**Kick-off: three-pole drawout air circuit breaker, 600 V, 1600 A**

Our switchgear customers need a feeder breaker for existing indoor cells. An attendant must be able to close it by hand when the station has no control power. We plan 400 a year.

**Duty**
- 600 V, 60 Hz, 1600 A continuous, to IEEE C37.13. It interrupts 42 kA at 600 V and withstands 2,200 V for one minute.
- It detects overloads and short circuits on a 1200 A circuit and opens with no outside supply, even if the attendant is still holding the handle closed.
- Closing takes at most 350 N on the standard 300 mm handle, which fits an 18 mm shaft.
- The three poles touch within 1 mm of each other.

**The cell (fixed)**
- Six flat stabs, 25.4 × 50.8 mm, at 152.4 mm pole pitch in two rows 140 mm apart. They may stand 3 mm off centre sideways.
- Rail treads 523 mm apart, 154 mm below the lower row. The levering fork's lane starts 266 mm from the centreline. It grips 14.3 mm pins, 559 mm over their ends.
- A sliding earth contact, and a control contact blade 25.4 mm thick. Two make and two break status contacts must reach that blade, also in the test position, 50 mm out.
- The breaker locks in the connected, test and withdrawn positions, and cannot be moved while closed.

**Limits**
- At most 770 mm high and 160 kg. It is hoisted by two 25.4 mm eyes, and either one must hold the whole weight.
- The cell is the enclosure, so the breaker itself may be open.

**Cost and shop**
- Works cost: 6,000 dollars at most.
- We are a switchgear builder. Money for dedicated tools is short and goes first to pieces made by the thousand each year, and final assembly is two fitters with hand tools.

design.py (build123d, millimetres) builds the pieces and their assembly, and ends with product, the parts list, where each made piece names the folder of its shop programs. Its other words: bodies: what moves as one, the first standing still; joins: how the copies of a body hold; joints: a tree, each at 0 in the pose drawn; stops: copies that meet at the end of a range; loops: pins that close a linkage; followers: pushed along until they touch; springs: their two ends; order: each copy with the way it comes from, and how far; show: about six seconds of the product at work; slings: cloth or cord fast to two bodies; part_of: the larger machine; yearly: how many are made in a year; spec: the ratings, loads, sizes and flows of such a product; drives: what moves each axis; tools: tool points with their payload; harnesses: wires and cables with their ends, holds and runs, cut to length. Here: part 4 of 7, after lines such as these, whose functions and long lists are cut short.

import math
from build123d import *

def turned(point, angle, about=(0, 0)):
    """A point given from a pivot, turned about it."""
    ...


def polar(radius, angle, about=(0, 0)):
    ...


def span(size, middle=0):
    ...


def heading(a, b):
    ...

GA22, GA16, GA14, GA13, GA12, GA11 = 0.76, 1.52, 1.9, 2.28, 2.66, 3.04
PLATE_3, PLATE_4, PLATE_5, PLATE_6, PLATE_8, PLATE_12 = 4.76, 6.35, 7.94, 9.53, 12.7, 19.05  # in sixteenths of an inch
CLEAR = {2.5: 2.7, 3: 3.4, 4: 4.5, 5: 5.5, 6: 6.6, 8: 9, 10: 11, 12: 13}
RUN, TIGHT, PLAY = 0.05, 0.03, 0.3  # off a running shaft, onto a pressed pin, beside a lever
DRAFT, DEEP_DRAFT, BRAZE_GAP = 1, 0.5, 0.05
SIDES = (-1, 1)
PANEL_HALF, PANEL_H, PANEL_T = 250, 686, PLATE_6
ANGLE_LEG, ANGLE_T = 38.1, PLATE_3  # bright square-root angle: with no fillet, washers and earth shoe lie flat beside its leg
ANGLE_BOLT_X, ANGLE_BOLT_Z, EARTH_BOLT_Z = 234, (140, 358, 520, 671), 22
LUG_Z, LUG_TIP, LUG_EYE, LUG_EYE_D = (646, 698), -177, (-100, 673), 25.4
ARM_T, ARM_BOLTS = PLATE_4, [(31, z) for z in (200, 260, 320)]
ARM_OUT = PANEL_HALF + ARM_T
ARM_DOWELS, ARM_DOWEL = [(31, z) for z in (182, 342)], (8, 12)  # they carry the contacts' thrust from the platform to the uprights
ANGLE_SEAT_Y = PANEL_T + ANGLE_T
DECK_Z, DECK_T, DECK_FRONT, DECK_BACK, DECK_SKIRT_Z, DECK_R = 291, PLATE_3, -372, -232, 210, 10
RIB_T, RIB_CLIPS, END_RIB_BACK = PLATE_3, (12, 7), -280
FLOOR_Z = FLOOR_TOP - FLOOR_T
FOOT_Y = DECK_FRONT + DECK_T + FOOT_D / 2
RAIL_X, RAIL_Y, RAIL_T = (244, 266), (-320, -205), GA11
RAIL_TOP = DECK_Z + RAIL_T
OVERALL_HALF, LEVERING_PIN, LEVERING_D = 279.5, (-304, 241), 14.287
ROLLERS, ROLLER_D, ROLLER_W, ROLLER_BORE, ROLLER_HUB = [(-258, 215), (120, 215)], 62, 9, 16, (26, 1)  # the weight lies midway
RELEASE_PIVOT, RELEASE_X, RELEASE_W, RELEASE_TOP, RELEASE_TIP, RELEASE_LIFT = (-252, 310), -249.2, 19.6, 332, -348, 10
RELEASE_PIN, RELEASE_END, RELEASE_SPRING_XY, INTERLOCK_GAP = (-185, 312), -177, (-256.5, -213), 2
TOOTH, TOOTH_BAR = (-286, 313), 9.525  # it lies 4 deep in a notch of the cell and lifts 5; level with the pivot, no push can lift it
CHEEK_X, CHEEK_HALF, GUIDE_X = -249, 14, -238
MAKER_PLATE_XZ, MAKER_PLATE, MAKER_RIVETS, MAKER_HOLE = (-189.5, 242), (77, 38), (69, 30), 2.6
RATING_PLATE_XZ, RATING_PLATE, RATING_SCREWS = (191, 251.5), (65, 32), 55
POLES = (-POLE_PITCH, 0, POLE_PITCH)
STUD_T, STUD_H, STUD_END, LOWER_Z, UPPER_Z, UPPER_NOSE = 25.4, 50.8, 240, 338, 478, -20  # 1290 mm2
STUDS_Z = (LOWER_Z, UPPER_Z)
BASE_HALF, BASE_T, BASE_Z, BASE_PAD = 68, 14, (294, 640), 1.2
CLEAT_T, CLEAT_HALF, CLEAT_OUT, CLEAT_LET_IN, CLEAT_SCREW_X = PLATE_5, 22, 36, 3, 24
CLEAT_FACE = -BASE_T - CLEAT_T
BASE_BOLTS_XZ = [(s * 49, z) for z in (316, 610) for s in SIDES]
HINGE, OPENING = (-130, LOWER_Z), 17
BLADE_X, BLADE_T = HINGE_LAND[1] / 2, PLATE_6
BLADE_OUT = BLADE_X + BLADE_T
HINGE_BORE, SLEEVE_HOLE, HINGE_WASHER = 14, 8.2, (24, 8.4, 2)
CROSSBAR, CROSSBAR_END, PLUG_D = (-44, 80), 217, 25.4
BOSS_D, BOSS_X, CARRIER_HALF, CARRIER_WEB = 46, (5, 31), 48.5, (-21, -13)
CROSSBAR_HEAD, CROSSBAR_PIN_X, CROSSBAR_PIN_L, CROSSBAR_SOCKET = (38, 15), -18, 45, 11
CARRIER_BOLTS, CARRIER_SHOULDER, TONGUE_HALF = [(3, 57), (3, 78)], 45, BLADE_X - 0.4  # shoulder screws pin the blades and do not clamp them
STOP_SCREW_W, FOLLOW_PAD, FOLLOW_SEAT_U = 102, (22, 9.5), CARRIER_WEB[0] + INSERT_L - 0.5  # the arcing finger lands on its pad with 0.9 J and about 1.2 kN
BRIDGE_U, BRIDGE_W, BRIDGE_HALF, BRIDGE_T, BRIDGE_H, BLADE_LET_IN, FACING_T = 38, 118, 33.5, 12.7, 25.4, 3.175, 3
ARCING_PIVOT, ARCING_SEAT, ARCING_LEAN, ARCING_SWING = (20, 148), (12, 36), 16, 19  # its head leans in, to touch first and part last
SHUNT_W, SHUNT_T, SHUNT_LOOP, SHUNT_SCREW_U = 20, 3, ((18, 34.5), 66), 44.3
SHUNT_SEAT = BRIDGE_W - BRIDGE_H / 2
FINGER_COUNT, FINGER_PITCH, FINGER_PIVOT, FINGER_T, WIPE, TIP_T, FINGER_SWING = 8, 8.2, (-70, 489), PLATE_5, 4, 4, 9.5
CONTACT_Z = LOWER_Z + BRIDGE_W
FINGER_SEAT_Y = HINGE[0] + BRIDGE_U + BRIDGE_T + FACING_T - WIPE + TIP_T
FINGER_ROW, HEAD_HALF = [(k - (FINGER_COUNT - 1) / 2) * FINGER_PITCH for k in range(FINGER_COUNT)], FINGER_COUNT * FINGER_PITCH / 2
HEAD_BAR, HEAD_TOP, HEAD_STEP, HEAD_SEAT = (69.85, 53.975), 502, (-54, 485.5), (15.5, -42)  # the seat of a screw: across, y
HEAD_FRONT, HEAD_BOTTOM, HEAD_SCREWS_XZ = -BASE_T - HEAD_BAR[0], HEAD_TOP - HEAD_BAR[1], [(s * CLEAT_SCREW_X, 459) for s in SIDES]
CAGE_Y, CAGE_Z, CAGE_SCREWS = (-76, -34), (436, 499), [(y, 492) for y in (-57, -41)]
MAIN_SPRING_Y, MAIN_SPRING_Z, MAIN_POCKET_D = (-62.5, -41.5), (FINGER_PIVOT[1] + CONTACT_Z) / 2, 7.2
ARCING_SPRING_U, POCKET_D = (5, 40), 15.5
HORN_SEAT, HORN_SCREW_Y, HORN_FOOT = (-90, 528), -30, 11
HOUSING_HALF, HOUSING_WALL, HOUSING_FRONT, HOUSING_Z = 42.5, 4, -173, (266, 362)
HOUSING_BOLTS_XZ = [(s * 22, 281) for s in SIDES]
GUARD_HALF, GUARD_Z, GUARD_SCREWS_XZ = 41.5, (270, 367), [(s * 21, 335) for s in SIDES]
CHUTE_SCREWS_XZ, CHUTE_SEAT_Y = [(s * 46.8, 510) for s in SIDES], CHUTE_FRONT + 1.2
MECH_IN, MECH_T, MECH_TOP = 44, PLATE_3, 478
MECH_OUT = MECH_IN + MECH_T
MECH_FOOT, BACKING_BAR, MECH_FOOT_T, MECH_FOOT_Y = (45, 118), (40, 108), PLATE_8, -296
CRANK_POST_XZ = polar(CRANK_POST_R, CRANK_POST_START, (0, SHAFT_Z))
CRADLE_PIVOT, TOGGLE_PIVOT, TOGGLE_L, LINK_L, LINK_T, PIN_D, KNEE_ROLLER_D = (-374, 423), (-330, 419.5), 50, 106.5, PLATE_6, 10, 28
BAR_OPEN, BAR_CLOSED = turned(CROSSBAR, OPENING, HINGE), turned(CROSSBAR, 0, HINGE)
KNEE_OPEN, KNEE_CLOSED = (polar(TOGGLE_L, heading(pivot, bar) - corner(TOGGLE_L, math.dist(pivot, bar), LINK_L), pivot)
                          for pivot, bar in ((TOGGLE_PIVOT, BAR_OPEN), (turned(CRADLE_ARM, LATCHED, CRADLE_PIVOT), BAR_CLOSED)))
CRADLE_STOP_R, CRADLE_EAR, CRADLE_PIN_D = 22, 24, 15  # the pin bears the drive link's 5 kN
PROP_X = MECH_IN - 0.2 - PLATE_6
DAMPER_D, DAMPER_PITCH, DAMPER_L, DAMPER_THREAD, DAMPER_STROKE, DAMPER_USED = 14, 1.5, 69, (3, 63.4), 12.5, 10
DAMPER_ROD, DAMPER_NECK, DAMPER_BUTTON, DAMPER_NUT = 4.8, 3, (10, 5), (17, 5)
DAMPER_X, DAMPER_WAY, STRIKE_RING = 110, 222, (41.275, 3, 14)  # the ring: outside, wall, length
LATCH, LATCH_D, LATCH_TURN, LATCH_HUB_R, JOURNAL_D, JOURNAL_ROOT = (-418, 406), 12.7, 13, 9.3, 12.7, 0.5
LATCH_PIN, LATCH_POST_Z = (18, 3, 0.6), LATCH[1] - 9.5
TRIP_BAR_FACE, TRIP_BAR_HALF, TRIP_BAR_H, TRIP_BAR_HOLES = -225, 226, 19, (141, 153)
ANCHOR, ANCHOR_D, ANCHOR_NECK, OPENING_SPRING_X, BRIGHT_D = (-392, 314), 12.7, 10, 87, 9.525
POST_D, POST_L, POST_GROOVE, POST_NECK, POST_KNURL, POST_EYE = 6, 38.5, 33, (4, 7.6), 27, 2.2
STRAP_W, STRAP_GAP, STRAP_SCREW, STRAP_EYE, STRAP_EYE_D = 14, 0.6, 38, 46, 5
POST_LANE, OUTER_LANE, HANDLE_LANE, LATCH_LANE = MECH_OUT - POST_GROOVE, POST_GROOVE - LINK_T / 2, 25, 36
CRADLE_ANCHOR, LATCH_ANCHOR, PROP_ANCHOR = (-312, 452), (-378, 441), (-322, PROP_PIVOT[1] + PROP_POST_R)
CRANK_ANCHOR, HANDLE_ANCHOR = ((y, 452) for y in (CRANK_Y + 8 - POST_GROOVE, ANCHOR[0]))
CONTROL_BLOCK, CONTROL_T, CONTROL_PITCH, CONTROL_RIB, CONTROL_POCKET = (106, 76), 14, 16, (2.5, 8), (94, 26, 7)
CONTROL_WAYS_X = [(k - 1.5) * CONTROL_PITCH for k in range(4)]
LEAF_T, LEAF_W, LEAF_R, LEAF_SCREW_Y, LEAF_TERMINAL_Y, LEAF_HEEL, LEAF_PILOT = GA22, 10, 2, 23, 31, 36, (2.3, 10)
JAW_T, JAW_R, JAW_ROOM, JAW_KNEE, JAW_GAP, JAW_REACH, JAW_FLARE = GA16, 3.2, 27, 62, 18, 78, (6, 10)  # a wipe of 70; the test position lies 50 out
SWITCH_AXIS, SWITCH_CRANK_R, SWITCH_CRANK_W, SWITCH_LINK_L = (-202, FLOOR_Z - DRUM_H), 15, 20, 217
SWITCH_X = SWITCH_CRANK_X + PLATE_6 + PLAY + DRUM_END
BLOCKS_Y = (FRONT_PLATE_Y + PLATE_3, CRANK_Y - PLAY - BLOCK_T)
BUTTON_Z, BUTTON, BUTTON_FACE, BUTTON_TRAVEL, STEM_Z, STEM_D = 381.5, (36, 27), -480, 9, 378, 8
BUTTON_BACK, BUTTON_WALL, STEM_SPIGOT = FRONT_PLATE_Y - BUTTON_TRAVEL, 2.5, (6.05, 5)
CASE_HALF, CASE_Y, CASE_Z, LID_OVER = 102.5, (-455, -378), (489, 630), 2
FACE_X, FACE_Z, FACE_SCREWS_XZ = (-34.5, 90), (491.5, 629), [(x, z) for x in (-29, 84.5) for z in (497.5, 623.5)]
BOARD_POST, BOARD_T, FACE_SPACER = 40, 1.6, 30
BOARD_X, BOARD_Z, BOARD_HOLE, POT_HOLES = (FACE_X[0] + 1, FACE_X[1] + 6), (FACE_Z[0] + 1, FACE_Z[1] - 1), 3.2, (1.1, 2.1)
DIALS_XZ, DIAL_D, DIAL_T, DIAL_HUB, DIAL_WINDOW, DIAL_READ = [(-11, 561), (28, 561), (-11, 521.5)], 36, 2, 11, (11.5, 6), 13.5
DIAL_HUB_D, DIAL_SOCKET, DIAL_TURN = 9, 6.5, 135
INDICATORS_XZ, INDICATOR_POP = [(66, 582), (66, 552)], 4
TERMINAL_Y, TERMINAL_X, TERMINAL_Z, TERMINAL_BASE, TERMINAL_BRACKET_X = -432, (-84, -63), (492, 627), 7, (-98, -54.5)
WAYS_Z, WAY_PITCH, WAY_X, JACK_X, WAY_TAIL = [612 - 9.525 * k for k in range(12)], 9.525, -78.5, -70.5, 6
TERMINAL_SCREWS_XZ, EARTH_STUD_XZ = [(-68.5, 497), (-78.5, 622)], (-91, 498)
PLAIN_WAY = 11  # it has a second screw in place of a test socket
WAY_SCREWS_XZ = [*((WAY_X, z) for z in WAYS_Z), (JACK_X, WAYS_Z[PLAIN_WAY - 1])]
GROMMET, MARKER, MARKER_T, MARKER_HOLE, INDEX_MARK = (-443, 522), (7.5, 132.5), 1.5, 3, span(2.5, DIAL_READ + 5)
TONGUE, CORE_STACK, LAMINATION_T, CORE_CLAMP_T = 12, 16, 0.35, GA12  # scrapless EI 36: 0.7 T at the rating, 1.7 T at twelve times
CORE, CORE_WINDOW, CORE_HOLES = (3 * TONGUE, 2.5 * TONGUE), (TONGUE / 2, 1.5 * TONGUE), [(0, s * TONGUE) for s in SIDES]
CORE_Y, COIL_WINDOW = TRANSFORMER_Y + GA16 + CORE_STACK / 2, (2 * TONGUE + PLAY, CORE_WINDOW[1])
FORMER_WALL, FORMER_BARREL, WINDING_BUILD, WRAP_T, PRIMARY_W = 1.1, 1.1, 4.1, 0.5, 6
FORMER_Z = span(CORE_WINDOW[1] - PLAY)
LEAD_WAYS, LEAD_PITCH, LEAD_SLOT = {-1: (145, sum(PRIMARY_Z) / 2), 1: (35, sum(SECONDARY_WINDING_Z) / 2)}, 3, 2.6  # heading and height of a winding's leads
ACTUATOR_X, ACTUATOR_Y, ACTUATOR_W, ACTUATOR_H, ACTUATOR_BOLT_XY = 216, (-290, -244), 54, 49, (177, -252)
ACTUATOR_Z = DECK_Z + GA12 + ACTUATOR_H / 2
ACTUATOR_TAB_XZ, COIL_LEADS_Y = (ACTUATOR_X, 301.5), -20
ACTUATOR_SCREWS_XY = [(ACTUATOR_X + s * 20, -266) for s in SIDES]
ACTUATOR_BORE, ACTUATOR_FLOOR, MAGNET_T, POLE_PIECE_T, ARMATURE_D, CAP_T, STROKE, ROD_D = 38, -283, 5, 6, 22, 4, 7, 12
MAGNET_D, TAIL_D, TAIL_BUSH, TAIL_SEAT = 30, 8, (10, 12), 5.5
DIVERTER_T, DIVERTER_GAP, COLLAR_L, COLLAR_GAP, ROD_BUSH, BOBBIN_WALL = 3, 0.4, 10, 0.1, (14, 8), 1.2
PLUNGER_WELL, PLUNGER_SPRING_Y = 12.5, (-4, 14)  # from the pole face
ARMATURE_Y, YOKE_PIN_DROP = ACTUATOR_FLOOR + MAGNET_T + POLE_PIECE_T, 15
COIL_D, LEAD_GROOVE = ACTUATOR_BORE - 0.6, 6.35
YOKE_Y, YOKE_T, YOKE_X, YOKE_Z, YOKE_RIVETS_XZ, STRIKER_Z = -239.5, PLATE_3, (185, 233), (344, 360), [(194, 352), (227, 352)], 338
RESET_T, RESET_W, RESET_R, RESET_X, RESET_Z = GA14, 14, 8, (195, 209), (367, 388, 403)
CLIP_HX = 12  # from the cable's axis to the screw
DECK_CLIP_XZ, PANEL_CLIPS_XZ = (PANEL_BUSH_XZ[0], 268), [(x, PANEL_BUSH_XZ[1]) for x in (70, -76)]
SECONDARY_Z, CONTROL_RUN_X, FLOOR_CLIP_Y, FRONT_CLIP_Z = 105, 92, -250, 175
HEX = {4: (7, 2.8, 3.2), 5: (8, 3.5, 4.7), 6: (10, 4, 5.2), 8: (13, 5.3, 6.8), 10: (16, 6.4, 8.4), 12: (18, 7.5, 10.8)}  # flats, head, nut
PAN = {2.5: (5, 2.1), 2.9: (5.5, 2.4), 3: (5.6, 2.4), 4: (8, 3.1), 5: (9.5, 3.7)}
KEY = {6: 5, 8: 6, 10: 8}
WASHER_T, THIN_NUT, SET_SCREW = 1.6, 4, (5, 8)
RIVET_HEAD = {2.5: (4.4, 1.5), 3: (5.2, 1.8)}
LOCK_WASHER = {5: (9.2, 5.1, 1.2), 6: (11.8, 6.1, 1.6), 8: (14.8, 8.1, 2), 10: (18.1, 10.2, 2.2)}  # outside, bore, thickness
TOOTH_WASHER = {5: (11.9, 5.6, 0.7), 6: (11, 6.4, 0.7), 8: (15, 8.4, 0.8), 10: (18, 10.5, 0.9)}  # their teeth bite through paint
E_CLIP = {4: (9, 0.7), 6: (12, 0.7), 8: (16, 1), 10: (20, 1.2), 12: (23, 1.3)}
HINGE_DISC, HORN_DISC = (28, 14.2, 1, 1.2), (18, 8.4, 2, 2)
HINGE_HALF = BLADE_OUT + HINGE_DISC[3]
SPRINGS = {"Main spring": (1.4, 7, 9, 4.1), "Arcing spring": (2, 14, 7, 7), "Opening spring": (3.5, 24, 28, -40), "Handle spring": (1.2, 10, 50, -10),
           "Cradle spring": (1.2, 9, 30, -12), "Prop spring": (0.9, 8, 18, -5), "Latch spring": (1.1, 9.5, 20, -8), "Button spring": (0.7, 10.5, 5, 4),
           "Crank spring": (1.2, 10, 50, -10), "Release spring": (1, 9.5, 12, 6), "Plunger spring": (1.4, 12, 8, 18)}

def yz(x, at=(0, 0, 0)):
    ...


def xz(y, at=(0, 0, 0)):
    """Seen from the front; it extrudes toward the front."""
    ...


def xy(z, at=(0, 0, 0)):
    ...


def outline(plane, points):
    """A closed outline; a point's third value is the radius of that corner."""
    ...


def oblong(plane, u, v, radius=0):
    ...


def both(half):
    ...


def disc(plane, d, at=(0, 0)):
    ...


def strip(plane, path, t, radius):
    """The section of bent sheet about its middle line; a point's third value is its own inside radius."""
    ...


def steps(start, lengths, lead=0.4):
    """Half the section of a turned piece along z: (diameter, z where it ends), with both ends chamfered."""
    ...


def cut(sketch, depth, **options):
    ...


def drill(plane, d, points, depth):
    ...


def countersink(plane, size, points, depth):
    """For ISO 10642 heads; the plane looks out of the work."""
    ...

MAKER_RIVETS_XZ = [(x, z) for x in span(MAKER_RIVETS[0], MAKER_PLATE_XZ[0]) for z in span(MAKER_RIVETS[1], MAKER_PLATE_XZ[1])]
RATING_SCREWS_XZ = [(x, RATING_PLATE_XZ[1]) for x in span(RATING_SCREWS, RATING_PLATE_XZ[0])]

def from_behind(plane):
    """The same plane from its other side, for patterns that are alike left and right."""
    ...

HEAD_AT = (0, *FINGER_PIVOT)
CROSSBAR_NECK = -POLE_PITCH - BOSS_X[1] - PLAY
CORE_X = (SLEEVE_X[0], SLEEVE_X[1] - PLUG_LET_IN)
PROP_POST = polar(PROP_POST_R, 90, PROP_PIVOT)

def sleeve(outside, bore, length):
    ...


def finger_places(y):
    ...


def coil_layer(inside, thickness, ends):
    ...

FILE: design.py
def lead_exit(side):
    """Where a winding's leads leave a rear corner of the coil."""
    angle, z = LEAD_WAYS[side]
    return Plane((*polar(FORMER_BARREL + WINDING_BUILD, angle, (side * TONGUE / 2, CORE_STACK / 2)), z), x_dir=(0, 0, 1), z_dir=(*polar(1, angle), 0))


def make_coil_wrap():
    tape = coil_layer(FORMER_BARREL + WINDING_BUILD, WRAP_T, FORMER_Z)
    with BuildPart() as wrap:
        add(tape)
        for side in SIDES:
            cut(oblong(lead_exit(side), span(LEAD_PITCH + LEAD_SLOT), span(LEAD_SLOT), 1), 2 * WRAP_T, both=True)
    return wrap.part


def make_core_clamp():
    """Presses the core's sheets against the bracket"""
    with BuildPart() as clamp:
        extrude(oblong(xz(0), span(CORE[0]), span(CORE[1] + 2), 1.5), -CORE_CLAMP_T)
        cut(oblong(xz(0), span(COIL_WINDOW[0]), span(COIL_WINDOW[1])), -CORE_CLAMP_T)
        drill(xz(0), 2.5, CORE_HOLES, -CORE_CLAMP_T)
    return clamp.part


def make_marker_strip():
    with BuildPart() as marker:
        extrude(oblong(xz(0), (0, MARKER[0]), (0, MARKER[1])), MARKER_T)
        drill(xz(0), MARKER_HOLE, [(MARKER[0] / 2, MARKER[1] - MARKER[0] / 2)], MARKER_T)
    return marker.part

def make_faceplate():
    face = xz(0, (0, 0, CASE_Z[0]))
    with BuildPart() as plate:
        extrude(oblong(face, FACE_X, FACE_Z, 1), GA16)
        cut([oblong(face, span(DIAL_WINDOW[0], x), span(DIAL_WINDOW[1], z + DIAL_READ), 0.5) for x, z in DIALS_XZ], GA16)
        drill(face, 4, DIALS_XZ, GA16)
        drill(face, 8, INDICATORS_XZ, GA16)
        drill(face, CLEAR[3], FACE_SCREWS_XZ, GA16)
        cut([oblong(face.offset(GA16), span(0.4, x), [z + end for end in INDEX_MARK]) for x, z in DIALS_XZ], -0.3)  # index marks
    return plate.part


def make_trip_board():
    top = xy(0, (0, CASE_Z[0], 0))
    with BuildPart() as board:
        extrude(oblong(top, BOARD_X, BOARD_Z), BOARD_T)
        drill(top, BOARD_HOLE, FACE_SCREWS_XZ, BOARD_T)
        drill(top, POT_HOLES[0], [(x + k * POT_PIN, z - POT_PIN_Y) for x, z in DIALS_XZ for k in (-1, 0, 1)], BOARD_T)
        drill(top, POT_HOLES[1], [(x + s * POT_PEG / 2, z) for x, z in DIALS_XZ for s in SIDES], BOARD_T)
    return board.part


def make_dial():
    with BuildPart() as dial:
        extrude(disc(xy(-DIAL_T), DIAL_D), DIAL_T, taper=DRAFT)
        extrude(disc(xy(-DIAL_T), DIAL_HUB_D), DIAL_T - DIAL_HUB, taper=DRAFT)
        fillet(dial.edges().filter_by(GeomType.CIRCLE).sort_by(SortBy.RADIUS)[1], 0.8)
        with BuildSketch(xy(-DIAL_HUB)):  # a press fit on the 6 mm D shaft
            Circle(2.98)
            with Locations((0, 1.5)):
                Rectangle(6, 3, align=(Align.CENTER, Align.MIN), mode=Mode.SUBTRACT)
        extrude(amount=DIAL_SOCKET, mode=Mode.SUBTRACT)
        fillet(dial.edges(Select.LAST).group_by(Axis.Z)[-1], 0.4)
        cut(disc(xy(DIAL_SOCKET - DIAL_HUB), 3.4, (0, -0.7)), DIAL_HUB - DIAL_SOCKET - DIAL_T, taper=DRAFT)  # coring
        fillet(dial.edges(Select.LAST).group_by(Axis.Z)[-1], 0.6)
        with BuildSketch():
            Rectangle(3.6, 0.8)
            with PolarLocations(DIAL_READ + 1.5, 10, start_angle=90 - DIAL_TURN, angular_range=2 * DIAL_TURN, endpoint=True):
                Rectangle(3, 0.5)
        extrude(amount=-0.6, mode=Mode.SUBTRACT)
    return dial.part


# Trip actuator: the magnet's flux runs through pole piece, armature, the cap's collar and the body, and holds the armature against its spring.
# A pulse in the coil drives the flux across the gap round the pole piece's flange instead, and the armature flies.
def make_actuator_base():
    at, h = (ACTUATOR_X, ACTUATOR_Y[0], DECK_Z), GA12 / 2
    top, y = xy(DECK_Z, at), ACTUATOR_Y[0]
    with BuildPart() as base:
        extrude(outline(top, [(166, -242, 3), (166, -266, 3), (196, -292, 3), (196, -314, 2), (242, -314, 2), (242, -242, 2)]), GA12)
        cut(oblong(top, span(26, ACTUATOR_X), (-320, y + 5)), GA12)
        drill(top, 3, [(x, y + 5) for x in span(23, ACTUATOR_X)], GA12)  # round ends of the bend's reliefs
        extrude(strip(yz(ACTUATOR_X, at), [(y + 5, DECK_Z + h), (y - h, DECK_Z + h), (y - h, 318)], GA12, GA12), 10, both=True)
        drill(top, CLEAR[5], ACTUATOR_SCREWS_XY, GA12)
        drill(top, CLEAR[6], [ACTUATOR_BOLT_XY], GA12)
        drill(xz(y, at), CLEAR[4], [ACTUATOR_TAB_XZ], GA12)
    return base.part


def make_actuator_body():
    at = (ACTUATOR_X, ACTUATOR_Y[1], ACTUATOR_Z)
    with BuildPart() as body:
        extrude(oblong(xz(0), span(ACTUATOR_W), span(ACTUATOR_H), 4), ACTUATOR_Y[1] - ACTUATOR_Y[0])
        fillet(body.faces().sort_by(Axis.Y)[0].edges(), 3)
        drill(xz(0), ACTUATOR_BORE, [(0, 0)], ACTUATOR_Y[1] - ACTUATOR_FLOOR)
        drill(xz(ACTUATOR_FLOOR - ACTUATOR_Y[1]), TAIL_BUSH[0], [(0, 0)], TAIL_SEAT)
        drill(xy(DECK_Z + GA12, at), 5, ACTUATOR_SCREWS_XY, 12.5)
        drill(xz(ACTUATOR_Y[0], at), 4, [ACTUATOR_TAB_XZ], ACTUATOR_Y[0] - ACTUATOR_FLOOR)
        drill(xy(0), 6, [(0, COIL_LEADS_Y)], ACTUATOR_H)  # for the coil's leads
        drill(xz(0), LEAD_GROOVE, [(0, ACTUATOR_BORE / 2)], -COIL_LEADS_Y)  # they lie in this groove while the bobbin goes in
    return body.part


def make_pole_piece():
    with BuildPart() as pole:
        revolve(steps(0, [(ACTUATOR_BORE - 2 * DIVERTER_GAP, DIVERTER_T), (ARMATURE_D, POLE_PIECE_T)], 0.2))
        drill(xy(POLE_PIECE_T), PLUNGER_WELL, [(0, 0)], PLUNGER_SPRING_Y[0])
        drill(xy(0), TAIL_BUSH[0] + 0.1, [(0, 0)], POLE_PIECE_T)
    return pole.part


BOBBIN_Y = ACTUATOR_FLOOR + MAGNET_T + DIVERTER_T
BOBBIN_L, BOBBIN_BORE = ACTUATOR_Y[1] - CAP_T - COLLAR_L - BOBBIN_Y, ARMATURE_D + PLAY


def make_bobbin():
    rim, barrel = ACTUATOR_BORE - 0.1, BOBBIN_BORE + 2 * BOBBIN_WALL
    with BuildPart() as bobbin:
        revolve(steps(0, [(rim, BOBBIN_WALL), (barrel, BOBBIN_L - BOBBIN_WALL), (rim, BOBBIN_L)], 0.2))
        drill(xy(0), BOBBIN_BORE, [(0, 0)], BOBBIN_L)
    return bobbin.part


def make_trip_coil():
    return sleeve(COIL_D, BOBBIN_BORE + 2 * BOBBIN_WALL, BOBBIN_L - 2 * BOBBIN_WALL)


ARMATURE_L = ACTUATOR_Y[1] - CAP_T - STROKE - ARMATURE_Y


def make_plunger():
    with BuildPart() as plunger:
        revolve(steps(0, [(ARMATURE_D, ARMATURE_L)], 0.2))
        drill(xy(0), PLUNGER_WELL, [(0, 0)], PLUNGER_SPRING_Y[1])
        drill(xy(0), TAIL_D, [(0, 0)], ARMATURE_L)
    return plunger.part


def make_plunger_rod():
    """Not magnetic. It runs in a bush at each end of the body, so that the reset finger's push cannot cock it"""
    with BuildPart() as rod:
        revolve(steps(ACTUATOR_FLOOR - TAIL_SEAT + 0.5 - ARMATURE_Y, [(TAIL_D - RUN, ARMATURE_L), (ROD_D - RUN, YOKE_Y - ARMATURE_Y)], 0.2))
        drill(xy(YOKE_Y - ARMATURE_Y), 5, [(0, 0)], -11)
    return rod.part


def make_actuator_cap():
    boss, end = CAP_T - ROD_BUSH[1], CAP_T + COLLAR_L
    with BuildPart() as cap:
        revolve(steps(boss, [(20, 0), (ACTUATOR_BORE + 2 * TIGHT, end)]))
        drill(xy(boss), ROD_BUSH[0], [(0, 0)], ROD_BUSH[1])
        drill(xy(CAP_T), ARMATURE_D + 2 * COLLAR_GAP, [(0, 0)], COLLAR_L)
        drill(xy(0), 3.98, [(0, -YOKE_PIN_DROP)], end)
    return cap.part


def make_actuator_yoke():
    face, (left, right), (low, high) = xz(0, (ACTUATOR_X, 0, ACTUATOR_Z)), span(22, ACTUATOR_X), YOKE_Z
    with BuildPart() as yoke:
        extrude(outline(face, [(YOKE_X[0], high, 1), (YOKE_X[0], low, 3), (left, low, 2), (left, ACTUATOR_Z - 21, 4), (right, ACTUATOR_Z - 21, 4), (right, low, 2),
                               (YOKE_X[1], low, 3), (YOKE_X[1], high, 1)]), -YOKE_T)
        countersink(from_behind(xz(YOKE_T)), 5, [(0, 0)], YOKE_T)
        drill(face, 6.1, [(ACTUATOR_X, STRIKER_Z)], -YOKE_T)
        drill(face, 3.1, YOKE_RIVETS_XZ, -YOKE_T)
        drill(xz(0), 4.2, [(0, -YOKE_PIN_DROP)], -YOKE_T)
    return yoke.part


def make_striker():
    with BuildPart() as striker:
        revolve(steps(0, [(6, TRIP_BAR_FACE - YOKE_Y - 0.1)]))
    return striker.part


def make_reset_finger():
    """The opening crossbar pushes it forward, and the armature back onto its magnet. It is a leaf spring, which takes up the bar's overtravel."""
    at, h, (low, high), (knee, wrist, top) = (ACTUATOR_X, YOKE_Y + YOKE_T, ACTUATOR_Z), RESET_T / 2, YOKE_Z, RESET_Z
    root, tip = at[1] + h, BAR_OPEN[0] - PLUG_D / 2 - h
    slope, reach = Plane(Vector(0, root, knee) - at, x_dir=(1, 0, 0), z_dir=(0, knee - wrist, tip - root)), math.dist((root, knee), (tip, wrist))
    left, right = ([(a, -20), (a, 5, 3), (b, reach - 5, 3), (b, reach + 20)] for a, b in zip(*(span(RESET_W, x) for x in RESET_X)))
    with BuildPart() as finger:
        extrude(strip(yz(YOKE_X[0], at), [(root, high), (root, knee), (tip, wrist), (tip, top)], RESET_T, RESET_R), YOKE_X[1] - YOKE_X[0])
        extrude(outline(slope, left + right[::-1]), 20, both=True, mode=Mode.INTERSECT)
        fillet(finger.edges().filter_by(Axis.Y).group_by(Axis.Z)[-1], 3)
        extrude(outline(xz(at[1], at), [(left[0][0], low + 1, 2), (YOKE_X[1], low + 1, 2), (YOKE_X[1], high + 1, 2), (left[0][0], high + 1)]), -RESET_T)
        drill(xz(at[1], at), 3.1, YOKE_RIVETS_XZ, -RESET_T)
    return finger.part


# Bought parts
def hexagon(flats, height):
    with BuildPart() as prism:
        with BuildSketch():
            RegularPolygon(flats / 2, 6, major_radius=False)
        extrude(amount=height)
        r = flats / 2
        revolve(outline(Plane.XZ, [(0, 0), (1.2 * r, 0), (1.2 * r, height - 0.14 * r), (0.96 * r, height), (0, height)]), mode=Mode.INTERSECT)
    return prism.part


def make_hex_bolt(d, length):
    head = hexagon(*HEX[d][:2])
    with BuildPart() as bolt:
        add(head)
        extrude(disc(xy(0), d), -length)
    return bolt.part


def make_nut(d, locking=False):
    flats, _, height = HEX[d]
    body = hexagon(flats, height)
    with BuildPart() as nut:
        add(body)
        if locking:
            extrude(disc(xy(0), 0.88 * flats), 1.2 * d)
        drill(xy(0), d, [(0, 0)], 2 * d)
    return nut.part


def make_metal_locknut(d):
    flats, _, height = HEX[d]
    body = hexagon(flats, height)
    with BuildPart() as nut:
        add(body)
        extrude(disc(xy(height), 0.92 * flats), d - height, taper=30)
        drill(xy(0), d, [(0, 0)], d)
    return nut.part


def make_pan_screw(d, length):
    head, height = PAN[d]
    with BuildPart() as screw:
        revolve(outline(Plane.XZ, [(0, -length), (d / 2, -length), (d / 2, 0), (head / 2, 0), (head / 2, height, 0.6 * height), (0, height)]))
        for u, v in ((0.9 * d, 0.2 * d), (0.2 * d, 0.9 * d)):
            cut(oblong(xy(height), span(u), span(v)), -height / 2)
    return screw.part


def make_slotted_screw(d, length, head, height, washer=0):
    with BuildPart() as screw:
        revolve(outline(Plane.XZ, [(0, -length), (d / 2, -length), (d / 2, 0), (head / 2, 0), (head / 2, height, 0.5 * height), (0, height)]))
        cut(oblong(xy(height), both(head), span(d / 4)), -0.45 * height)
        if washer:
            extrude(disc(xy(0), washer), 1.5)
    return screw.part


def key_socket(z, flats, depth):
    cut(outline(xy(z), [polar(flats / math.sqrt(3), a) for a in range(0, 360, 60)]), -depth)


def make_cap_screw(d, length):
    with BuildPart() as screw:
        revolve(steps(-length, [(d, 0), (HEX[d][0], d)]))
        key_socket(d, KEY[d], d / 2)
    return screw.part


def make_countersunk_screw(d, length):
    with BuildPart() as screw:
        revolve(outline(Plane.XZ, [(0, -length), (d / 2, -length), (d / 2, -0.62 * d), (1.12 * d, 0), (0, 0)]))
        key_socket(0, d // 2 + 1, 0.4 * d)
    return screw.part


def make_shoulder_screw(d, length, thread):
    """The shoulder's end is z = 0."""
    with BuildPart() as screw:
        revolve(steps(-thread - 5, [(thread, 0), (d - 0.04, length), (1.5 * d + 1, length + 0.7 * d)]))
        key_socket(length + 0.7 * d, d / 2, 3)
    return screw.part


def make_set_screw(d, length):
    with BuildPart() as screw:
        revolve(steps(-length, [(d, 0)], 0.6))
        key_socket(0, d / 2, 0.6 * d)
    return screw.part


def make_rivet(d, grip):
    r, height = RIVET_HEAD[d][0] / 2, RIVET_HEAD[d][1]
    with BuildPart() as rivet:
        revolve(outline(Plane.XZ, [(0, -grip / 2), (d / 2, -grip / 2), (d / 2, 0), (r, 0), (r, height, height - 0.1), (0, height)]))
        mirror(about=xy(-grip / 2))
    return rivet.part


def make_e_clip(groove):
    outside, t = E_CLIP[groove]
    with BuildPart() as clip:
        extrude(disc(xy(0), outside), t)
        drill(xy(0), groove, [(0, 0)], t)
        cut(oblong(xy(0), (0, outside), span(0.85 * groove)), t)
    return clip.part


def make_spring_pin(length, d=5, wall=1):
    with BuildPart() as pin:
        with Locations((0, 0, -length / 2)):
            Cylinder(d / 2, length)
            chamfer(pin.edges().filter_by(GeomType.CIRCLE), 1, 0.5 * wall)
            Cylinder(d / 2 - wall, length, mode=Mode.SUBTRACT)
        with Locations((0, -d / 2, -length / 2)):
            Box(0.6, d, length, mode=Mode.SUBTRACT)
    return pin.part


def make_disc_spring(outside, bore, t, height):
    with BuildPart() as spring:
        revolve(outline(Plane.XZ, [(outside / 2, 0), (outside / 2, t), (bore / 2, height), (bore / 2, height - t)]))
    return spring.part


def make_lock_washer(size):
    outside, bore, t = LOCK_WASHER[size]
    with BuildPart() as washer:
        extrude(disc(xy(0), outside), t)
        drill(xy(0), bore, [(0, 0)], t)
        cut(oblong(xy(0), (0, outside), span(t / 2)), t)
    return washer.part


def make_tooth_washer(size):
    outside, bore, t = TOOTH_WASHER[size]
    with BuildPart() as washer:
        with BuildSketch():
            Circle(outside / 2)
            Circle(bore / 2, mode=Mode.SUBTRACT)
            with PolarLocations(outside / 2, 9):
                Rectangle(outside / 4, outside / 7, mode=Mode.SUBTRACT)
        extrude(amount=t)
    return washer.part


def make_grommet(hole, bore, wall):
    with BuildPart() as grommet:
        revolve(steps(-wall - 2, [(hole + 4, -wall), (hole, 0), (hole + 4, 2)], 0.8))
        drill(xy(2), bore, [(0, 0)], -wall - 4)
    return grommet.part


def make_flanged_bush(bore, outside, length, flange, t):
    with BuildPart() as bush:
        revolve(steps(t - length, [(outside, 0), (flange, t)], 0.3))
        drill(xy(t), bore, [(0, 0)], -length)
    return bush.part


def make_damper():
    (start, end), core = DAMPER_THREAD, DAMPER_D - 2 * DAMPER_PITCH
    with BuildPart() as body:
        revolve(steps(-DAMPER_L, [(core, -end), (DAMPER_D, -start), (core, 0)]))
        cut([oblong(xy(-DAMPER_L), span(DAMPER_D), (s * 5.2, s * DAMPER_D)) for s in SIDES], 4.2)
        drill(xy(0), DAMPER_ROD + 0.2, [(0, 0)], -DAMPER_STROKE - 2 * DAMPER_ROD - 2)
    return body.part


def make_damper_rod():
    neck = DAMPER_STROKE + DAMPER_NECK
    with BuildPart() as rod:
        revolve(steps(-2 * DAMPER_ROD, [(DAMPER_ROD, neck), (DAMPER_BUTTON[0], neck + DAMPER_BUTTON[1])], 1.5))
    return rod.part


def make_damper_nut():
    body = hexagon(*DAMPER_NUT)
    with BuildPart() as nut:
        add(body)
        drill(xy(0), DAMPER_D, [(0, 0)], DAMPER_NUT[1])
    return nut.part


def make_round(d, length):
    with BuildPart() as solid:
        extrude(disc(xy(0), d), length)
    return solid.part


def make_terminal_strip():
    at = (TERMINAL_X[0], 0, CASE_Z[0])
    deck, sockets = xz(-TERMINAL_BASE, at), [(JACK_X, z) for way, z in enumerate(WAYS_Z, 1) if way != PLAIN_WAY]
    with BuildPart() as block:
        extrude(oblong(xz(0, at), TERMINAL_X, TERMINAL_Z, 1), TERMINAL_BASE)
        extrude([oblong(deck, TERMINAL_X, span(1.5, z + WAY_PITCH / 2)) for z in (*WAYS_Z, WAYS_Z[-1] - WAY_PITCH)], 6)
        extrude([disc(deck, 6.5, socket) for socket in sockets], 11)  # test sockets
        drill(deck.offset(11), 3.5, sockets, -9)
        drill(deck, 3, WAY_SCREWS_XZ, -6)
        extrude([disc(xz(0, at), 1.6, (WAY_X, z)) for z in WAYS_Z], -WAY_TAIL)  # solder tails
        drill(deck, CLEAR[3], TERMINAL_SCREWS_XZ, -TERMINAL_BASE)
    return block.part


HEXAGON_STANDOFF_M = 3  # thread, major diameter
HEXAGON_STANDOFF_L = BOARD_POST  # length
HEXAGON_STANDOFF_AF = 5.5  # width across flats
HEXAGON_STANDOFF_DEPTH = 8  # thread depth from each end; half of L where it runs right through


def make_board_post():
    up = (Align.CENTER, Align.CENTER, Align.MIN)
    with BuildPart() as standoff:
        Cylinder(0.59 * HEXAGON_STANDOFF_AF, HEXAGON_STANDOFF_L, align=up)
        chamfer(standoff.edges().filter_by(GeomType.CIRCLE), 0.08 * HEXAGON_STANDOFF_AF)  # turned ends, which cut the hexagon's corners
        with BuildSketch():
            RegularPolygon(HEXAGON_STANDOFF_AF / 2, 6, major_radius=False, rotation=30)
        extrude(amount=HEXAGON_STANDOFF_L, mode=Mode.INTERSECT)
        with Locations((0, 0, 0), (0, 0, HEXAGON_STANDOFF_L - HEXAGON_STANDOFF_DEPTH)):
            Cylinder(HEXAGON_STANDOFF_M / 2, HEXAGON_STANDOFF_DEPTH, align=up, mode=Mode.SUBTRACT)  # threads, at their major diameter
    return standoff.part


def make_face_spacer():
    body = hexagon(HEXAGON_STANDOFF_AF, FACE_SPACER)
    with BuildPart() as standoff:
        add(body)
        extrude(disc(xy(0), HEXAGON_STANDOFF_M), -HEXAGON_STANDOFF_DEPTH)
        drill(xy(FACE_SPACER), HEXAGON_STANDOFF_M, [(0, 0)], -HEXAGON_STANDOFF_DEPTH)
    return standoff.part


POT_W = 9.5  # body width
POT_FRONT = 10  # body's front above the board
POT_BUSH = 7  # bush thread, major diameter
POT_BUSH_L = 5  # bush length from the body's front
POT_SHAFT = 6  # shaft diameter
POT_LEN = 15  # shaft's end from the body's front
POT_FLATS = [[4.5, 7]]  # flat on a D shaft: thickness left, length
POT_PIN_Y = 7.5  # pins from the shaft's axis
POT_PIN = 2.5  # pin spacing
POT_PEG = 9.6  # distance between the two holding lugs, level with the shaft


def make_potentiometer():
    with BuildPart() as body:
        with Locations((0, -0.3, POT_FRONT / 2)):
            Box(POT_W, 10.6, POT_FRONT)
        fillet(body.edges().filter_by(Axis.Z), 0.8)
        with Locations((0, -POT_PIN_Y / 2 - 1.8, POT_FRONT - 5)):
            Box(POT_W - 1, POT_PIN_Y - 3, 1.6)  # the track's board, with the pins riveted on
        with Locations(*[(k * POT_PIN, -POT_PIN_Y, (POT_FRONT - 8.5) / 2) for k in (-1, 0, 1)]):
            Box(0.9, 0.5, POT_FRONT - 1.5)
        with Locations(*[(s * POT_PEG / 2, 0, (POT_FRONT - 3.5) / 2) for s in (-1, 1)]):
            Box(0.8, 1.8, POT_FRONT + 3.5)  # holding lugs of the front plate
        with Locations((0, 0, POT_FRONT + POT_BUSH_L / 2)):
            Cylinder(POT_BUSH / 2, POT_BUSH_L)
        chamfer(body.edges().sort_by(Axis.Z)[-1], 0.3)
        with Locations((0, 0, POT_FRONT - 2)):
            Cylinder(POT_SHAFT / 2 + 0.06, 20, align=(Align.CENTER, Align.CENTER, Align.MIN), mode=Mode.SUBTRACT)
    return body.part


def make_potentiometer_shaft():
    with BuildPart() as shaft:
        with Locations((0, 0, POT_FRONT + POT_LEN / 2 - 0.9)):
            Cylinder(POT_SHAFT / 2, POT_LEN + 1.8)
        chamfer(shaft.edges().sort_by(Axis.Z)[-1], 0.5)
        for thick, length in POT_FLATS:
            with Locations((0, thick - POT_SHAFT / 2 + 5, POT_FRONT + POT_LEN - length / 2)):
                Box(10, 10, length, mode=Mode.SUBTRACT)
    return shaft.part


CLIP_D = 8  # diameter of the cable or bundle that it holds
CLIP_W = 10  # width of the band
CLIP_T = 1.2  # thickness of the band
CLIP_BEND = 1  # inner radius of the upper leg's bend
CLIP_HOLE = 4.4  # screw hole
CLIP_END = 17.0  # from the cable's axis to the legs' end


def make_cable_clip():
    r, b = CLIP_D / 2 + CLIP_T / 2, CLIP_BEND + CLIP_T / 2  # to the middle of the band: the loop, the upper leg's bend
    zl, zu = r + CLIP_T / 2, 1.5 * CLIP_T + 0.2
    fall = math.asin((zl - zu - b) / (r + b))
    xb = (r + b) * math.cos(fall)
    deg = math.degrees(fall)
    with BuildPart() as band:
        with BuildLine(Plane.XZ) as path:
            Line((CLIP_END, CLIP_T / 2), (0, CLIP_T / 2))
            CenterArc((0, zl), r, -90, -270 - deg)
            CenterArc((xb, zu + b), b, 180 - deg, 90 + deg)
            Line((xb, zu), (CLIP_END, zu))
        with BuildSketch(Plane(origin=(CLIP_END, 0, CLIP_T / 2), x_dir=(0, 1, 0), z_dir=(-1, 0, 0))):
            Rectangle(CLIP_W, CLIP_T)
        sweep(path=path.line)
        with Locations((CLIP_HX, 0)):
            Cylinder(CLIP_HOLE / 2, 10, mode=Mode.SUBTRACT)
        fillet(band.edges().filter_by(Axis.Z).group_by(Axis.X)[-1], 0.4 * CLIP_W)  # the legs' rounded ends
    return band.part


def make_indicator():
    with BuildPart() as body:
        revolve(steps(-16, [(8, 0), (10, 1.5)]))
        drill(xy(1.5), 6.1, [(0, 0)], -11.5)
    return body.part


def make_thin_nut():
    body = hexagon(HEX[8][0], THIN_NUT)
    with BuildPart() as nut:
        add(body)
        drill(xy(0), 8, [(0, 0)], THIN_NUT)
    return nut.part


def make_indicator_button():
    with BuildPart() as button:
        revolve(steps(-10, [(6, 4)], 0.8))
    return button.part


# Places. These turn a piece's z axis to the right, left, front, back and down
RIGHT, LEFT, FRONT, BACK, DOWN = Rot(0, 90, 0), Rot(0, -90, 0), Rot(90, 0, 0), Rot(-90, 0, 0), Rot(180, 0, 0)
OUTWARD = {-1: LEFT, 1: RIGHT}
ARM = Pos(0, *HINGE) * Rot(OPENING, 0, 0)


def per_pole(*places):
    return [Pos(x, 0, 0) * place for x in POLES for place in places]


def per_stud(*places):
    return per_pole(*(Pos(0, 0, z) * place for z in STUDS_Z for place in places))


def on_face(y, points, way=FRONT):
    return [Pos(x, y, z) * way for x, z in points]


def both_sides(x, points, way=1):
    return [Pos(s * x, *point) * OUTWARD[s * way] for s in SIDES for point in points]


def aimed(x, start, end):
    return Pos(x, *start) * Rot(heading(start, end), 0, 0)


def hooked(name, body, a, b, necks=(POST_NECK[0], POST_NECK[0])):
    """A tension spring between two posts: it ends in the middle of the wire, behind each post's neck."""
    way = (Vector(b) - Vector(a)).normalized()
    first, second = ((neck + SPRINGS[name][0]) / 2 for neck in necks)
    return "frame", body, tuple(Vector(a) - way * first), tuple(Vector(b) + way * second)


def spring_place(name, a, b):
    """A tension spring's hooks lie across x, or halfway between two posts that are crossed."""
    way = Vector(b) - Vector(a)
    if SPRINGS[name][3] > 0:
        return Plane(a, z_dir=way).location
    return Plane(a, x_dir=way.cross(Vector(1, 0, 0)), z_dir=way).location * Rot(0, 0, 45 * (name in ("Crank spring", "Latch spring")))


ASLANT = POST_NECK[0] + 0.2
SPRING_ENDS = {
    "Main spring": [("frame", f"main contact {k}", (x + u, MAIN_SPRING_Y[1], MAIN_SPRING_Z), (x + u, MAIN_SPRING_Y[0], MAIN_SPRING_Z))
                    for k, x in enumerate(POLES, 1) for u in FINGER_ROW],
    "Arcing spring": [("arms", f"arcing contact {k}", *((x, *turned((u, BRIDGE_W), OPENING, HINGE)) for u in ARCING_SPRING_U[::-1])) for k, x in enumerate(POLES, 1)],
    "Opening spring": [hooked("Opening spring", "arms", (x, *ANCHOR), (x, *polar(STRAP_EYE, heading(BAR_OPEN, ANCHOR), BAR_OPEN)),
                              (ANCHOR_NECK, 0.5 - STRAP_EYE_D))
                       for x in both(OPENING_SPRING_X)],
    "Handle spring": [hooked("Handle spring", "closing shaft", (HANDLE_LANE, *HANDLE_ANCHOR), (CRANK_POST_XZ[0], ANCHOR[0], CRANK_POST_XZ[1]), (ASLANT, 1.2 - POST_EYE))],
    "Crank spring": [hooked("Crank spring", "crank", (POST_LANE, *CRANK_ANCHOR), (CRANK_POST_XZ[0], CRANK_ANCHOR[0], CRANK_POST_XZ[1]), (ASLANT, ASLANT))],
    "Cradle spring": [hooked("Cradle spring", "cradle", (-OUTER_LANE, *CRADLE_ANCHOR), (-OUTER_LANE, *polar(CRADLE_EAR, 90, CRADLE_PIVOT)))],
    "Prop spring": [hooked("Prop spring", f"prop {k}", (x, *PROP_ANCHOR), (x, *PROP_POST)) for k, x in enumerate(both(PROP_X + POST_GROOVE), 1)],
    "Latch spring": [hooked("Latch spring", "latch", (LATCH_LANE, *LATCH_ANCHOR), (LATCH_LANE, LATCH[0], LATCH_POST_Z + POST_GROOVE), (ASLANT, ASLANT + 0.7))],
    "Button spring": [("frame", "button", (0, BLOCKS_Y[0] + 4, STEM_Z), (0, BUTTON_BACK, STEM_Z))],
    "Release spring": [("frame", "release lever", (*RELEASE_SPRING_XY, RAIL_TOP), (*RELEASE_SPRING_XY, RELEASE_TOP - GA14))],
    "Plunger spring": [("frame", "plunger", *((ACTUATOR_X, ARMATURE_Y + y, ACTUATOR_Z) for y in PLUNGER_SPRING_Y))],
}
ANGLE_BOLTS_XZ, EARTH_BOLTS_XZ = [(s * ANGLE_BOLT_X, z) for s in SIDES for z in ANGLE_BOLT_Z], [(ANGLE_BOLT_X, EARTH_BOLT_Z)]
ANGLE_SEATS = on_face(ANGLE_SEAT_Y, ANGLE_BOLTS_XZ, BACK) + on_face(ANGLE_SEAT_Y + PLATE_3, EARTH_BOLTS_XZ, BACK)
CLEAT_SCREWS_XZ = [(s * CLEAT_SCREW_X, LOWER_Z) for s in SIDES]
ACTUATOR_AXIS = [(ACTUATOR_X, ACTUATOR_Z)]
CLIPS = [*on_face(DECK_BACK, [DECK_CLIP_XZ], BACK), *on_face(PANEL_T, PANEL_CLIPS_XZ, BACK * Rot(0, 0, 90)),
         Pos(CONTROL_RUN_X, FLOOR_CLIP_Y, FLOOR_Z) * DOWN, Pos(CONTROL_RUN_X, 0, FRONT_CLIP_Z) * FRONT]
FLIPS = (Rot(0, 180, 0), Rot(0, 0, 0))
DRIVE = aimed(0, KNEE_OPEN, BAR_OPEN)
STRAPS = [aimed(x, BAR_OPEN, ANCHOR) for x in both(OPENING_SPRING_X)]
SWITCH, SECONDARY = Pos(SWITCH_X, SWITCH_AXIS[0], FLOOR_Z) * DOWN, Pos(0, PANEL_T, SECONDARY_Z) * BACK
FINGER_SEATS = [Pos(x, 0, CONTROL_T) * Rot(0, 0, angle) for angle in (180, 0) for x in CONTROL_WAYS_X]


def on_dampers(distance):
    """On each damper's axis, so far from the crossbar and looking toward it."""
    return [Pos(x, *polar(distance, DAMPER_WAY, BAR_OPEN)) * Rot(DAMPER_WAY + 90, 0, 0) for x in both(DAMPER_X)]


def on_feet(z):
    return [Pos(s * MECH_OUT, MECH_FOOT_Y, z) * Rot(0, 0, 90 - s * 90) for s in SIDES]


def on_blocks(points, height, blocks=(SWITCH, SECONDARY)):
    return [block * Pos(*point, CONTROL_T + height) for block in blocks for point in points]


def on_fingers(y, lug=0):
    return on_blocks(finger_places(y), LEAF_T + lug, [SWITCH]) + on_blocks(finger_places(y), JAW_T + lug, [SECONDARY])


PLACES = {
    "Panel": [Pos(0, 0, 0)],
    "Left angle": [Pos(-PANEL_HALF, PANEL_T, 0)],
    "Right angle": [Pos(PANEL_HALF, PANEL_T, 0)],
    "Lifting lug": [Pos(x, *LUG_EYE) for x in (-ARM_OUT, PANEL_HALF)],
    "Angle bolt": on_face(0, ANGLE_BOLTS_XZ),
    "Angle washer": ANGLE_SEATS,
    "Angle nut": [seat * Pos(0, 0, LOCK_WASHER[10][2]) for seat in ANGLE_SEATS],
    "Earth washer": on_face(0, EARTH_BOLTS_XZ),
    "Earth bolt": on_face(-TOOTH_WASHER[10][2], EARTH_BOLTS_XZ),
    "Earth shoe": [Pos(ANGLE_BOLT_X, ANGLE_SEAT_Y, EARTH_BOLT_Z)],
    "Side arm": [Pos(x, 0, DECK_Z) for x in (-ARM_OUT, PANEL_HALF)],
    "Arm dowel": both_sides(ARM_OUT, ARM_DOWELS, -1),
    "Arm bolt washer": both_sides(ARM_OUT, ARM_BOLTS),
    "Arm bolt": both_sides(ARM_OUT + TOOTH_WASHER[10][2], ARM_BOLTS),
    "Arm washer": both_sides(PANEL_HALF - ANGLE_T, ARM_BOLTS, -1),
    "Arm nut": both_sides(PANEL_HALF - ANGLE_T - TOOTH_WASHER[10][2], ARM_BOLTS, -1),
    "Platform": [Pos(0, DECK_FRONT, DECK_Z)],
    "Foot": [Pos(0, FOOT_Y, 0)],
    "Platform floor": [Pos(0, DECK_BACK, FLOOR_Z)],
    "Middle rib": [Pos(x, DECK_FRONT, DECK_Z) for x in both(MECH_IN + RIB_T / 2)],
    "Backing bar": on_feet(DECK_Z - DECK_T - MECH_FOOT_T),
    "End rib": [Pos(x, DECK_FRONT, DECK_Z) for x in both(PANEL_HALF - RIB_T / 2)],
    "Left rail": [Pos(-RAIL_X[1], RAIL_Y[0], DECK_Z)],
    "Right rail": [Pos(RAIL_X[1], RAIL_Y[0], DECK_Z)],
    "Levering pin": both_sides(PANEL_HALF, [LEVERING_PIN]),
    "Roller stud": both_sides(ARM_OUT, ROLLERS),
    "Roller washer": both_sides(PANEL_HALF, ROLLERS, -1),

    "Roller nut": both_sides(PANEL_HALF - LOCK_WASHER[10][2], ROLLERS, -1),
    "Roller": both_sides(ARM_OUT + PLAY / 2, ROLLERS),
    "Maker plate": [Pos(MAKER_PLATE_XZ[0], DECK_FRONT, MAKER_PLATE_XZ[1])],
    "Plate rivet": on_face(DECK_FRONT - GA22, MAKER_RIVETS_XZ),
    "Rating plate": [Pos(RATING_PLATE_XZ[0], DECK_FRONT, RATING_PLATE_XZ[1])],
    "Plate screw": on_face(DECK_FRONT - GA22, RATING_SCREWS_XZ),
    "Release lever": [Pos(RELEASE_X, *RELEASE_PIVOT)],
    "Release tooth": [Pos(-OVERALL_HALF, *TOOTH)],
    "Release block": [Pos(RELEASE_X - RELEASE_W / 2, *RELEASE_PIVOT)],
    "Release cheek": [Pos(CHEEK_X, *RELEASE_PIVOT)],
    "Release guide": [Pos(GUIDE_X, DECK_BACK, DECK_Z)],
    "Release pivot": [Pos(CHEEK_X, *RELEASE_PIVOT) * LEFT],
    "Release nut": [Pos(CHEEK_X + GA12, *RELEASE_PIVOT) * RIGHT],
    "Interlock screw": [Pos(RELEASE_X - GA14, *RELEASE_PIN) * LEFT],
    "Interlock nut": [Pos(RELEASE_X, *RELEASE_PIN) * RIGHT],

    "Pole base": per_pole(Pos(0, 0, LOWER_Z)),
    "Base insert": per_pole(*on_face(0, BASE_BOLTS_XZ, BACK)),
    "Chute insert": per_pole(*on_face(-BASE_T - BASE_PAD, CHUTE_SCREWS_XZ)),
    "Base washer": per_pole(*on_face(PANEL_T, BASE_BOLTS_XZ, BACK)),
    "Base bolt": per_pole(*on_face(PANEL_T + LOCK_WASHER[8][2], BASE_BOLTS_XZ, BACK)),
    "Lower stud": per_pole(Pos(0, 0, LOWER_Z)),
    "Upper stud": per_pole(Pos(0, 0, UPPER_Z)),
    "Stud cleat": per_pole(*(Pos(0, -BASE_T, LOWER_Z) * flip for flip in FLIPS)),
    "Cleat insert": per_pole(*on_face(-BASE_T, CLEAT_SCREWS_XZ + HEAD_SCREWS_XZ)),
    "Cleat screw": per_pole(*on_face(CLEAT_FACE, CLEAT_SCREWS_XZ)),
    **{name: per_pole(Pos(*HEAD_AT)) for name in ("Contact head", "Finger cage")},
    "Head washer": per_pole(*on_face(HEAD_SEAT[1], HEAD_SCREWS_XZ)),
    "Head screw": per_pole(*on_face(HEAD_SEAT[1] - LOCK_WASHER[8][2], HEAD_SCREWS_XZ)),
    "Cage screw": per_pole(*both_sides(HEAD_HALF + GA14, CAGE_SCREWS)),
    "Main finger": per_pole(*(Pos(x, *FINGER_PIVOT) for x in FINGER_ROW)),
    "Main tip": per_pole(*(Pos(x, FINGER_SEAT_Y, CONTACT_Z) for x in FINGER_ROW)),
    "Arc horn": per_pole(Pos(0, HORN_SCREW_Y, HEAD_TOP)),
    "Fixed arcing tip": per_pole(Pos(0, *HORN_SEAT)),
    "Horn washer": per_pole(Pos(0, HORN_SCREW_Y, HEAD_TOP + HORN_FOOT)),
    "Horn screw": per_pole(Pos(0, HORN_SCREW_Y, HEAD_TOP + HORN_FOOT + HORN_DISC[3])),
    "Contact arm": per_pole(*(ARM * Pos(s * (BLADE_X + BLADE_T / 2), 0, 0) for s in SIDES)),
    "Contact bridge": per_pole(ARM * Pos(0, BRIDGE_U, BRIDGE_W)),
    "Bridge facing": per_pole(*(ARM * Pos(s * HEAD_HALF / 2, BRIDGE_U + BRIDGE_T, BRIDGE_W) for s in SIDES)),
    "Hinge disc spring": per_pole(*both_sides(BLADE_OUT, [HINGE])),
    "Hinge sleeve": per_pole(Pos(-HINGE_HALF, *HINGE) * RIGHT),
    "Hinge washer": per_pole(*both_sides(HINGE_HALF, [HINGE])),
    "Hinge bolt": per_pole(Pos(-HINGE_HALF - HINGE_WASHER[2], *HINGE) * LEFT),
    "Hinge nut": per_pole(Pos(HINGE_HALF + HINGE_WASHER[2], *HINGE) * RIGHT),
    "Arcing finger": per_pole(ARM * Pos(0, *ARCING_PIVOT)),
    "Moving arcing tip": per_pole(ARM * Pos(0, *ARCING_PIVOT) * Rot(-ARCING_LEAN, 0, 0) * Pos(0, *ARCING_SEAT) * Rot(0, 0, 180)),
    "Arcing bush": per_pole(*(ARM * place for place in both_sides(BLADE_X, [ARCING_PIVOT], -1))),
    "Arcing shunt": per_pole(ARM),
    "Shunt washer": per_pole(ARM * Pos(0, SHUNT_SCREW_U, SHUNT_SEAT - SHUNT_T) * DOWN),
    "Shunt screw": per_pole(ARM * Pos(0, SHUNT_SCREW_U, SHUNT_SEAT - SHUNT_T - LOCK_WASHER[6][2]) * DOWN),
    "Carrier": per_pole(ARM),
    "Carrier bolt": per_pole(*(ARM * Pos(CARRIER_SHOULDER / 2, *point) * LEFT for point in CARRIER_BOLTS)),
    "Carrier nut": per_pole(*(ARM * Pos(CARRIER_SHOULDER / 2, *point) * RIGHT for point in CARRIER_BOLTS)),
    "Arcing bolt": per_pole(ARM * Pos(-BLADE_OUT, *ARCING_PIVOT) * LEFT),
    "Arcing nut": per_pole(ARM * Pos(BLADE_OUT, *ARCING_PIVOT) * RIGHT),
    "Follow pad": per_pole(ARM * Pos(0, FOLLOW_SEAT_U, STOP_SCREW_W) * BACK),
    **{name: per_pole(ARM * Pos(0, CARRIER_WEB[0], STOP_SCREW_W) * FRONT) for name in ("Follow insert", "Follow screw")},
    "Crossbar sleeve": [ARM * Pos(0, *CROSSBAR)],
    "Crossbar core": [ARM * Pos(0, *CROSSBAR)],
    "Crossbar head": [ARM * Pos(CROSSBAR_NECK, *CROSSBAR) * LEFT],
    "Crossbar plug": [ARM * Pos(CORE_X[1], *CROSSBAR) * RIGHT],
    "Crossbar pin": per_pole(ARM * Pos(CROSSBAR_PIN_X, *CROSSBAR) * Pos(0, 0, CROSSBAR_PIN_L / 2)),
    "Hinge housing": per_pole(Pos(0, 0, LOWER_Z)),
    "Housing insert": per_pole(*on_face(0, HOUSING_BOLTS_XZ, BACK)),
    "Guard insert": per_pole(*on_face(HOUSING_FRONT, GUARD_SCREWS_XZ)),
    "Housing washer": per_pole(*on_face(PANEL_T, HOUSING_BOLTS_XZ, BACK)),
    "Housing bolt": per_pole(*on_face(PANEL_T + LOCK_WASHER[8][2], HOUSING_BOLTS_XZ, BACK)),
    "Pole guard": per_pole(Pos(0, HOUSING_FRONT, LOWER_Z)),
    "Guard screw": per_pole(*on_face(HOUSING_FRONT - PLATE_3, GUARD_SCREWS_XZ, FRONT * Rot(0, 0, 40))),
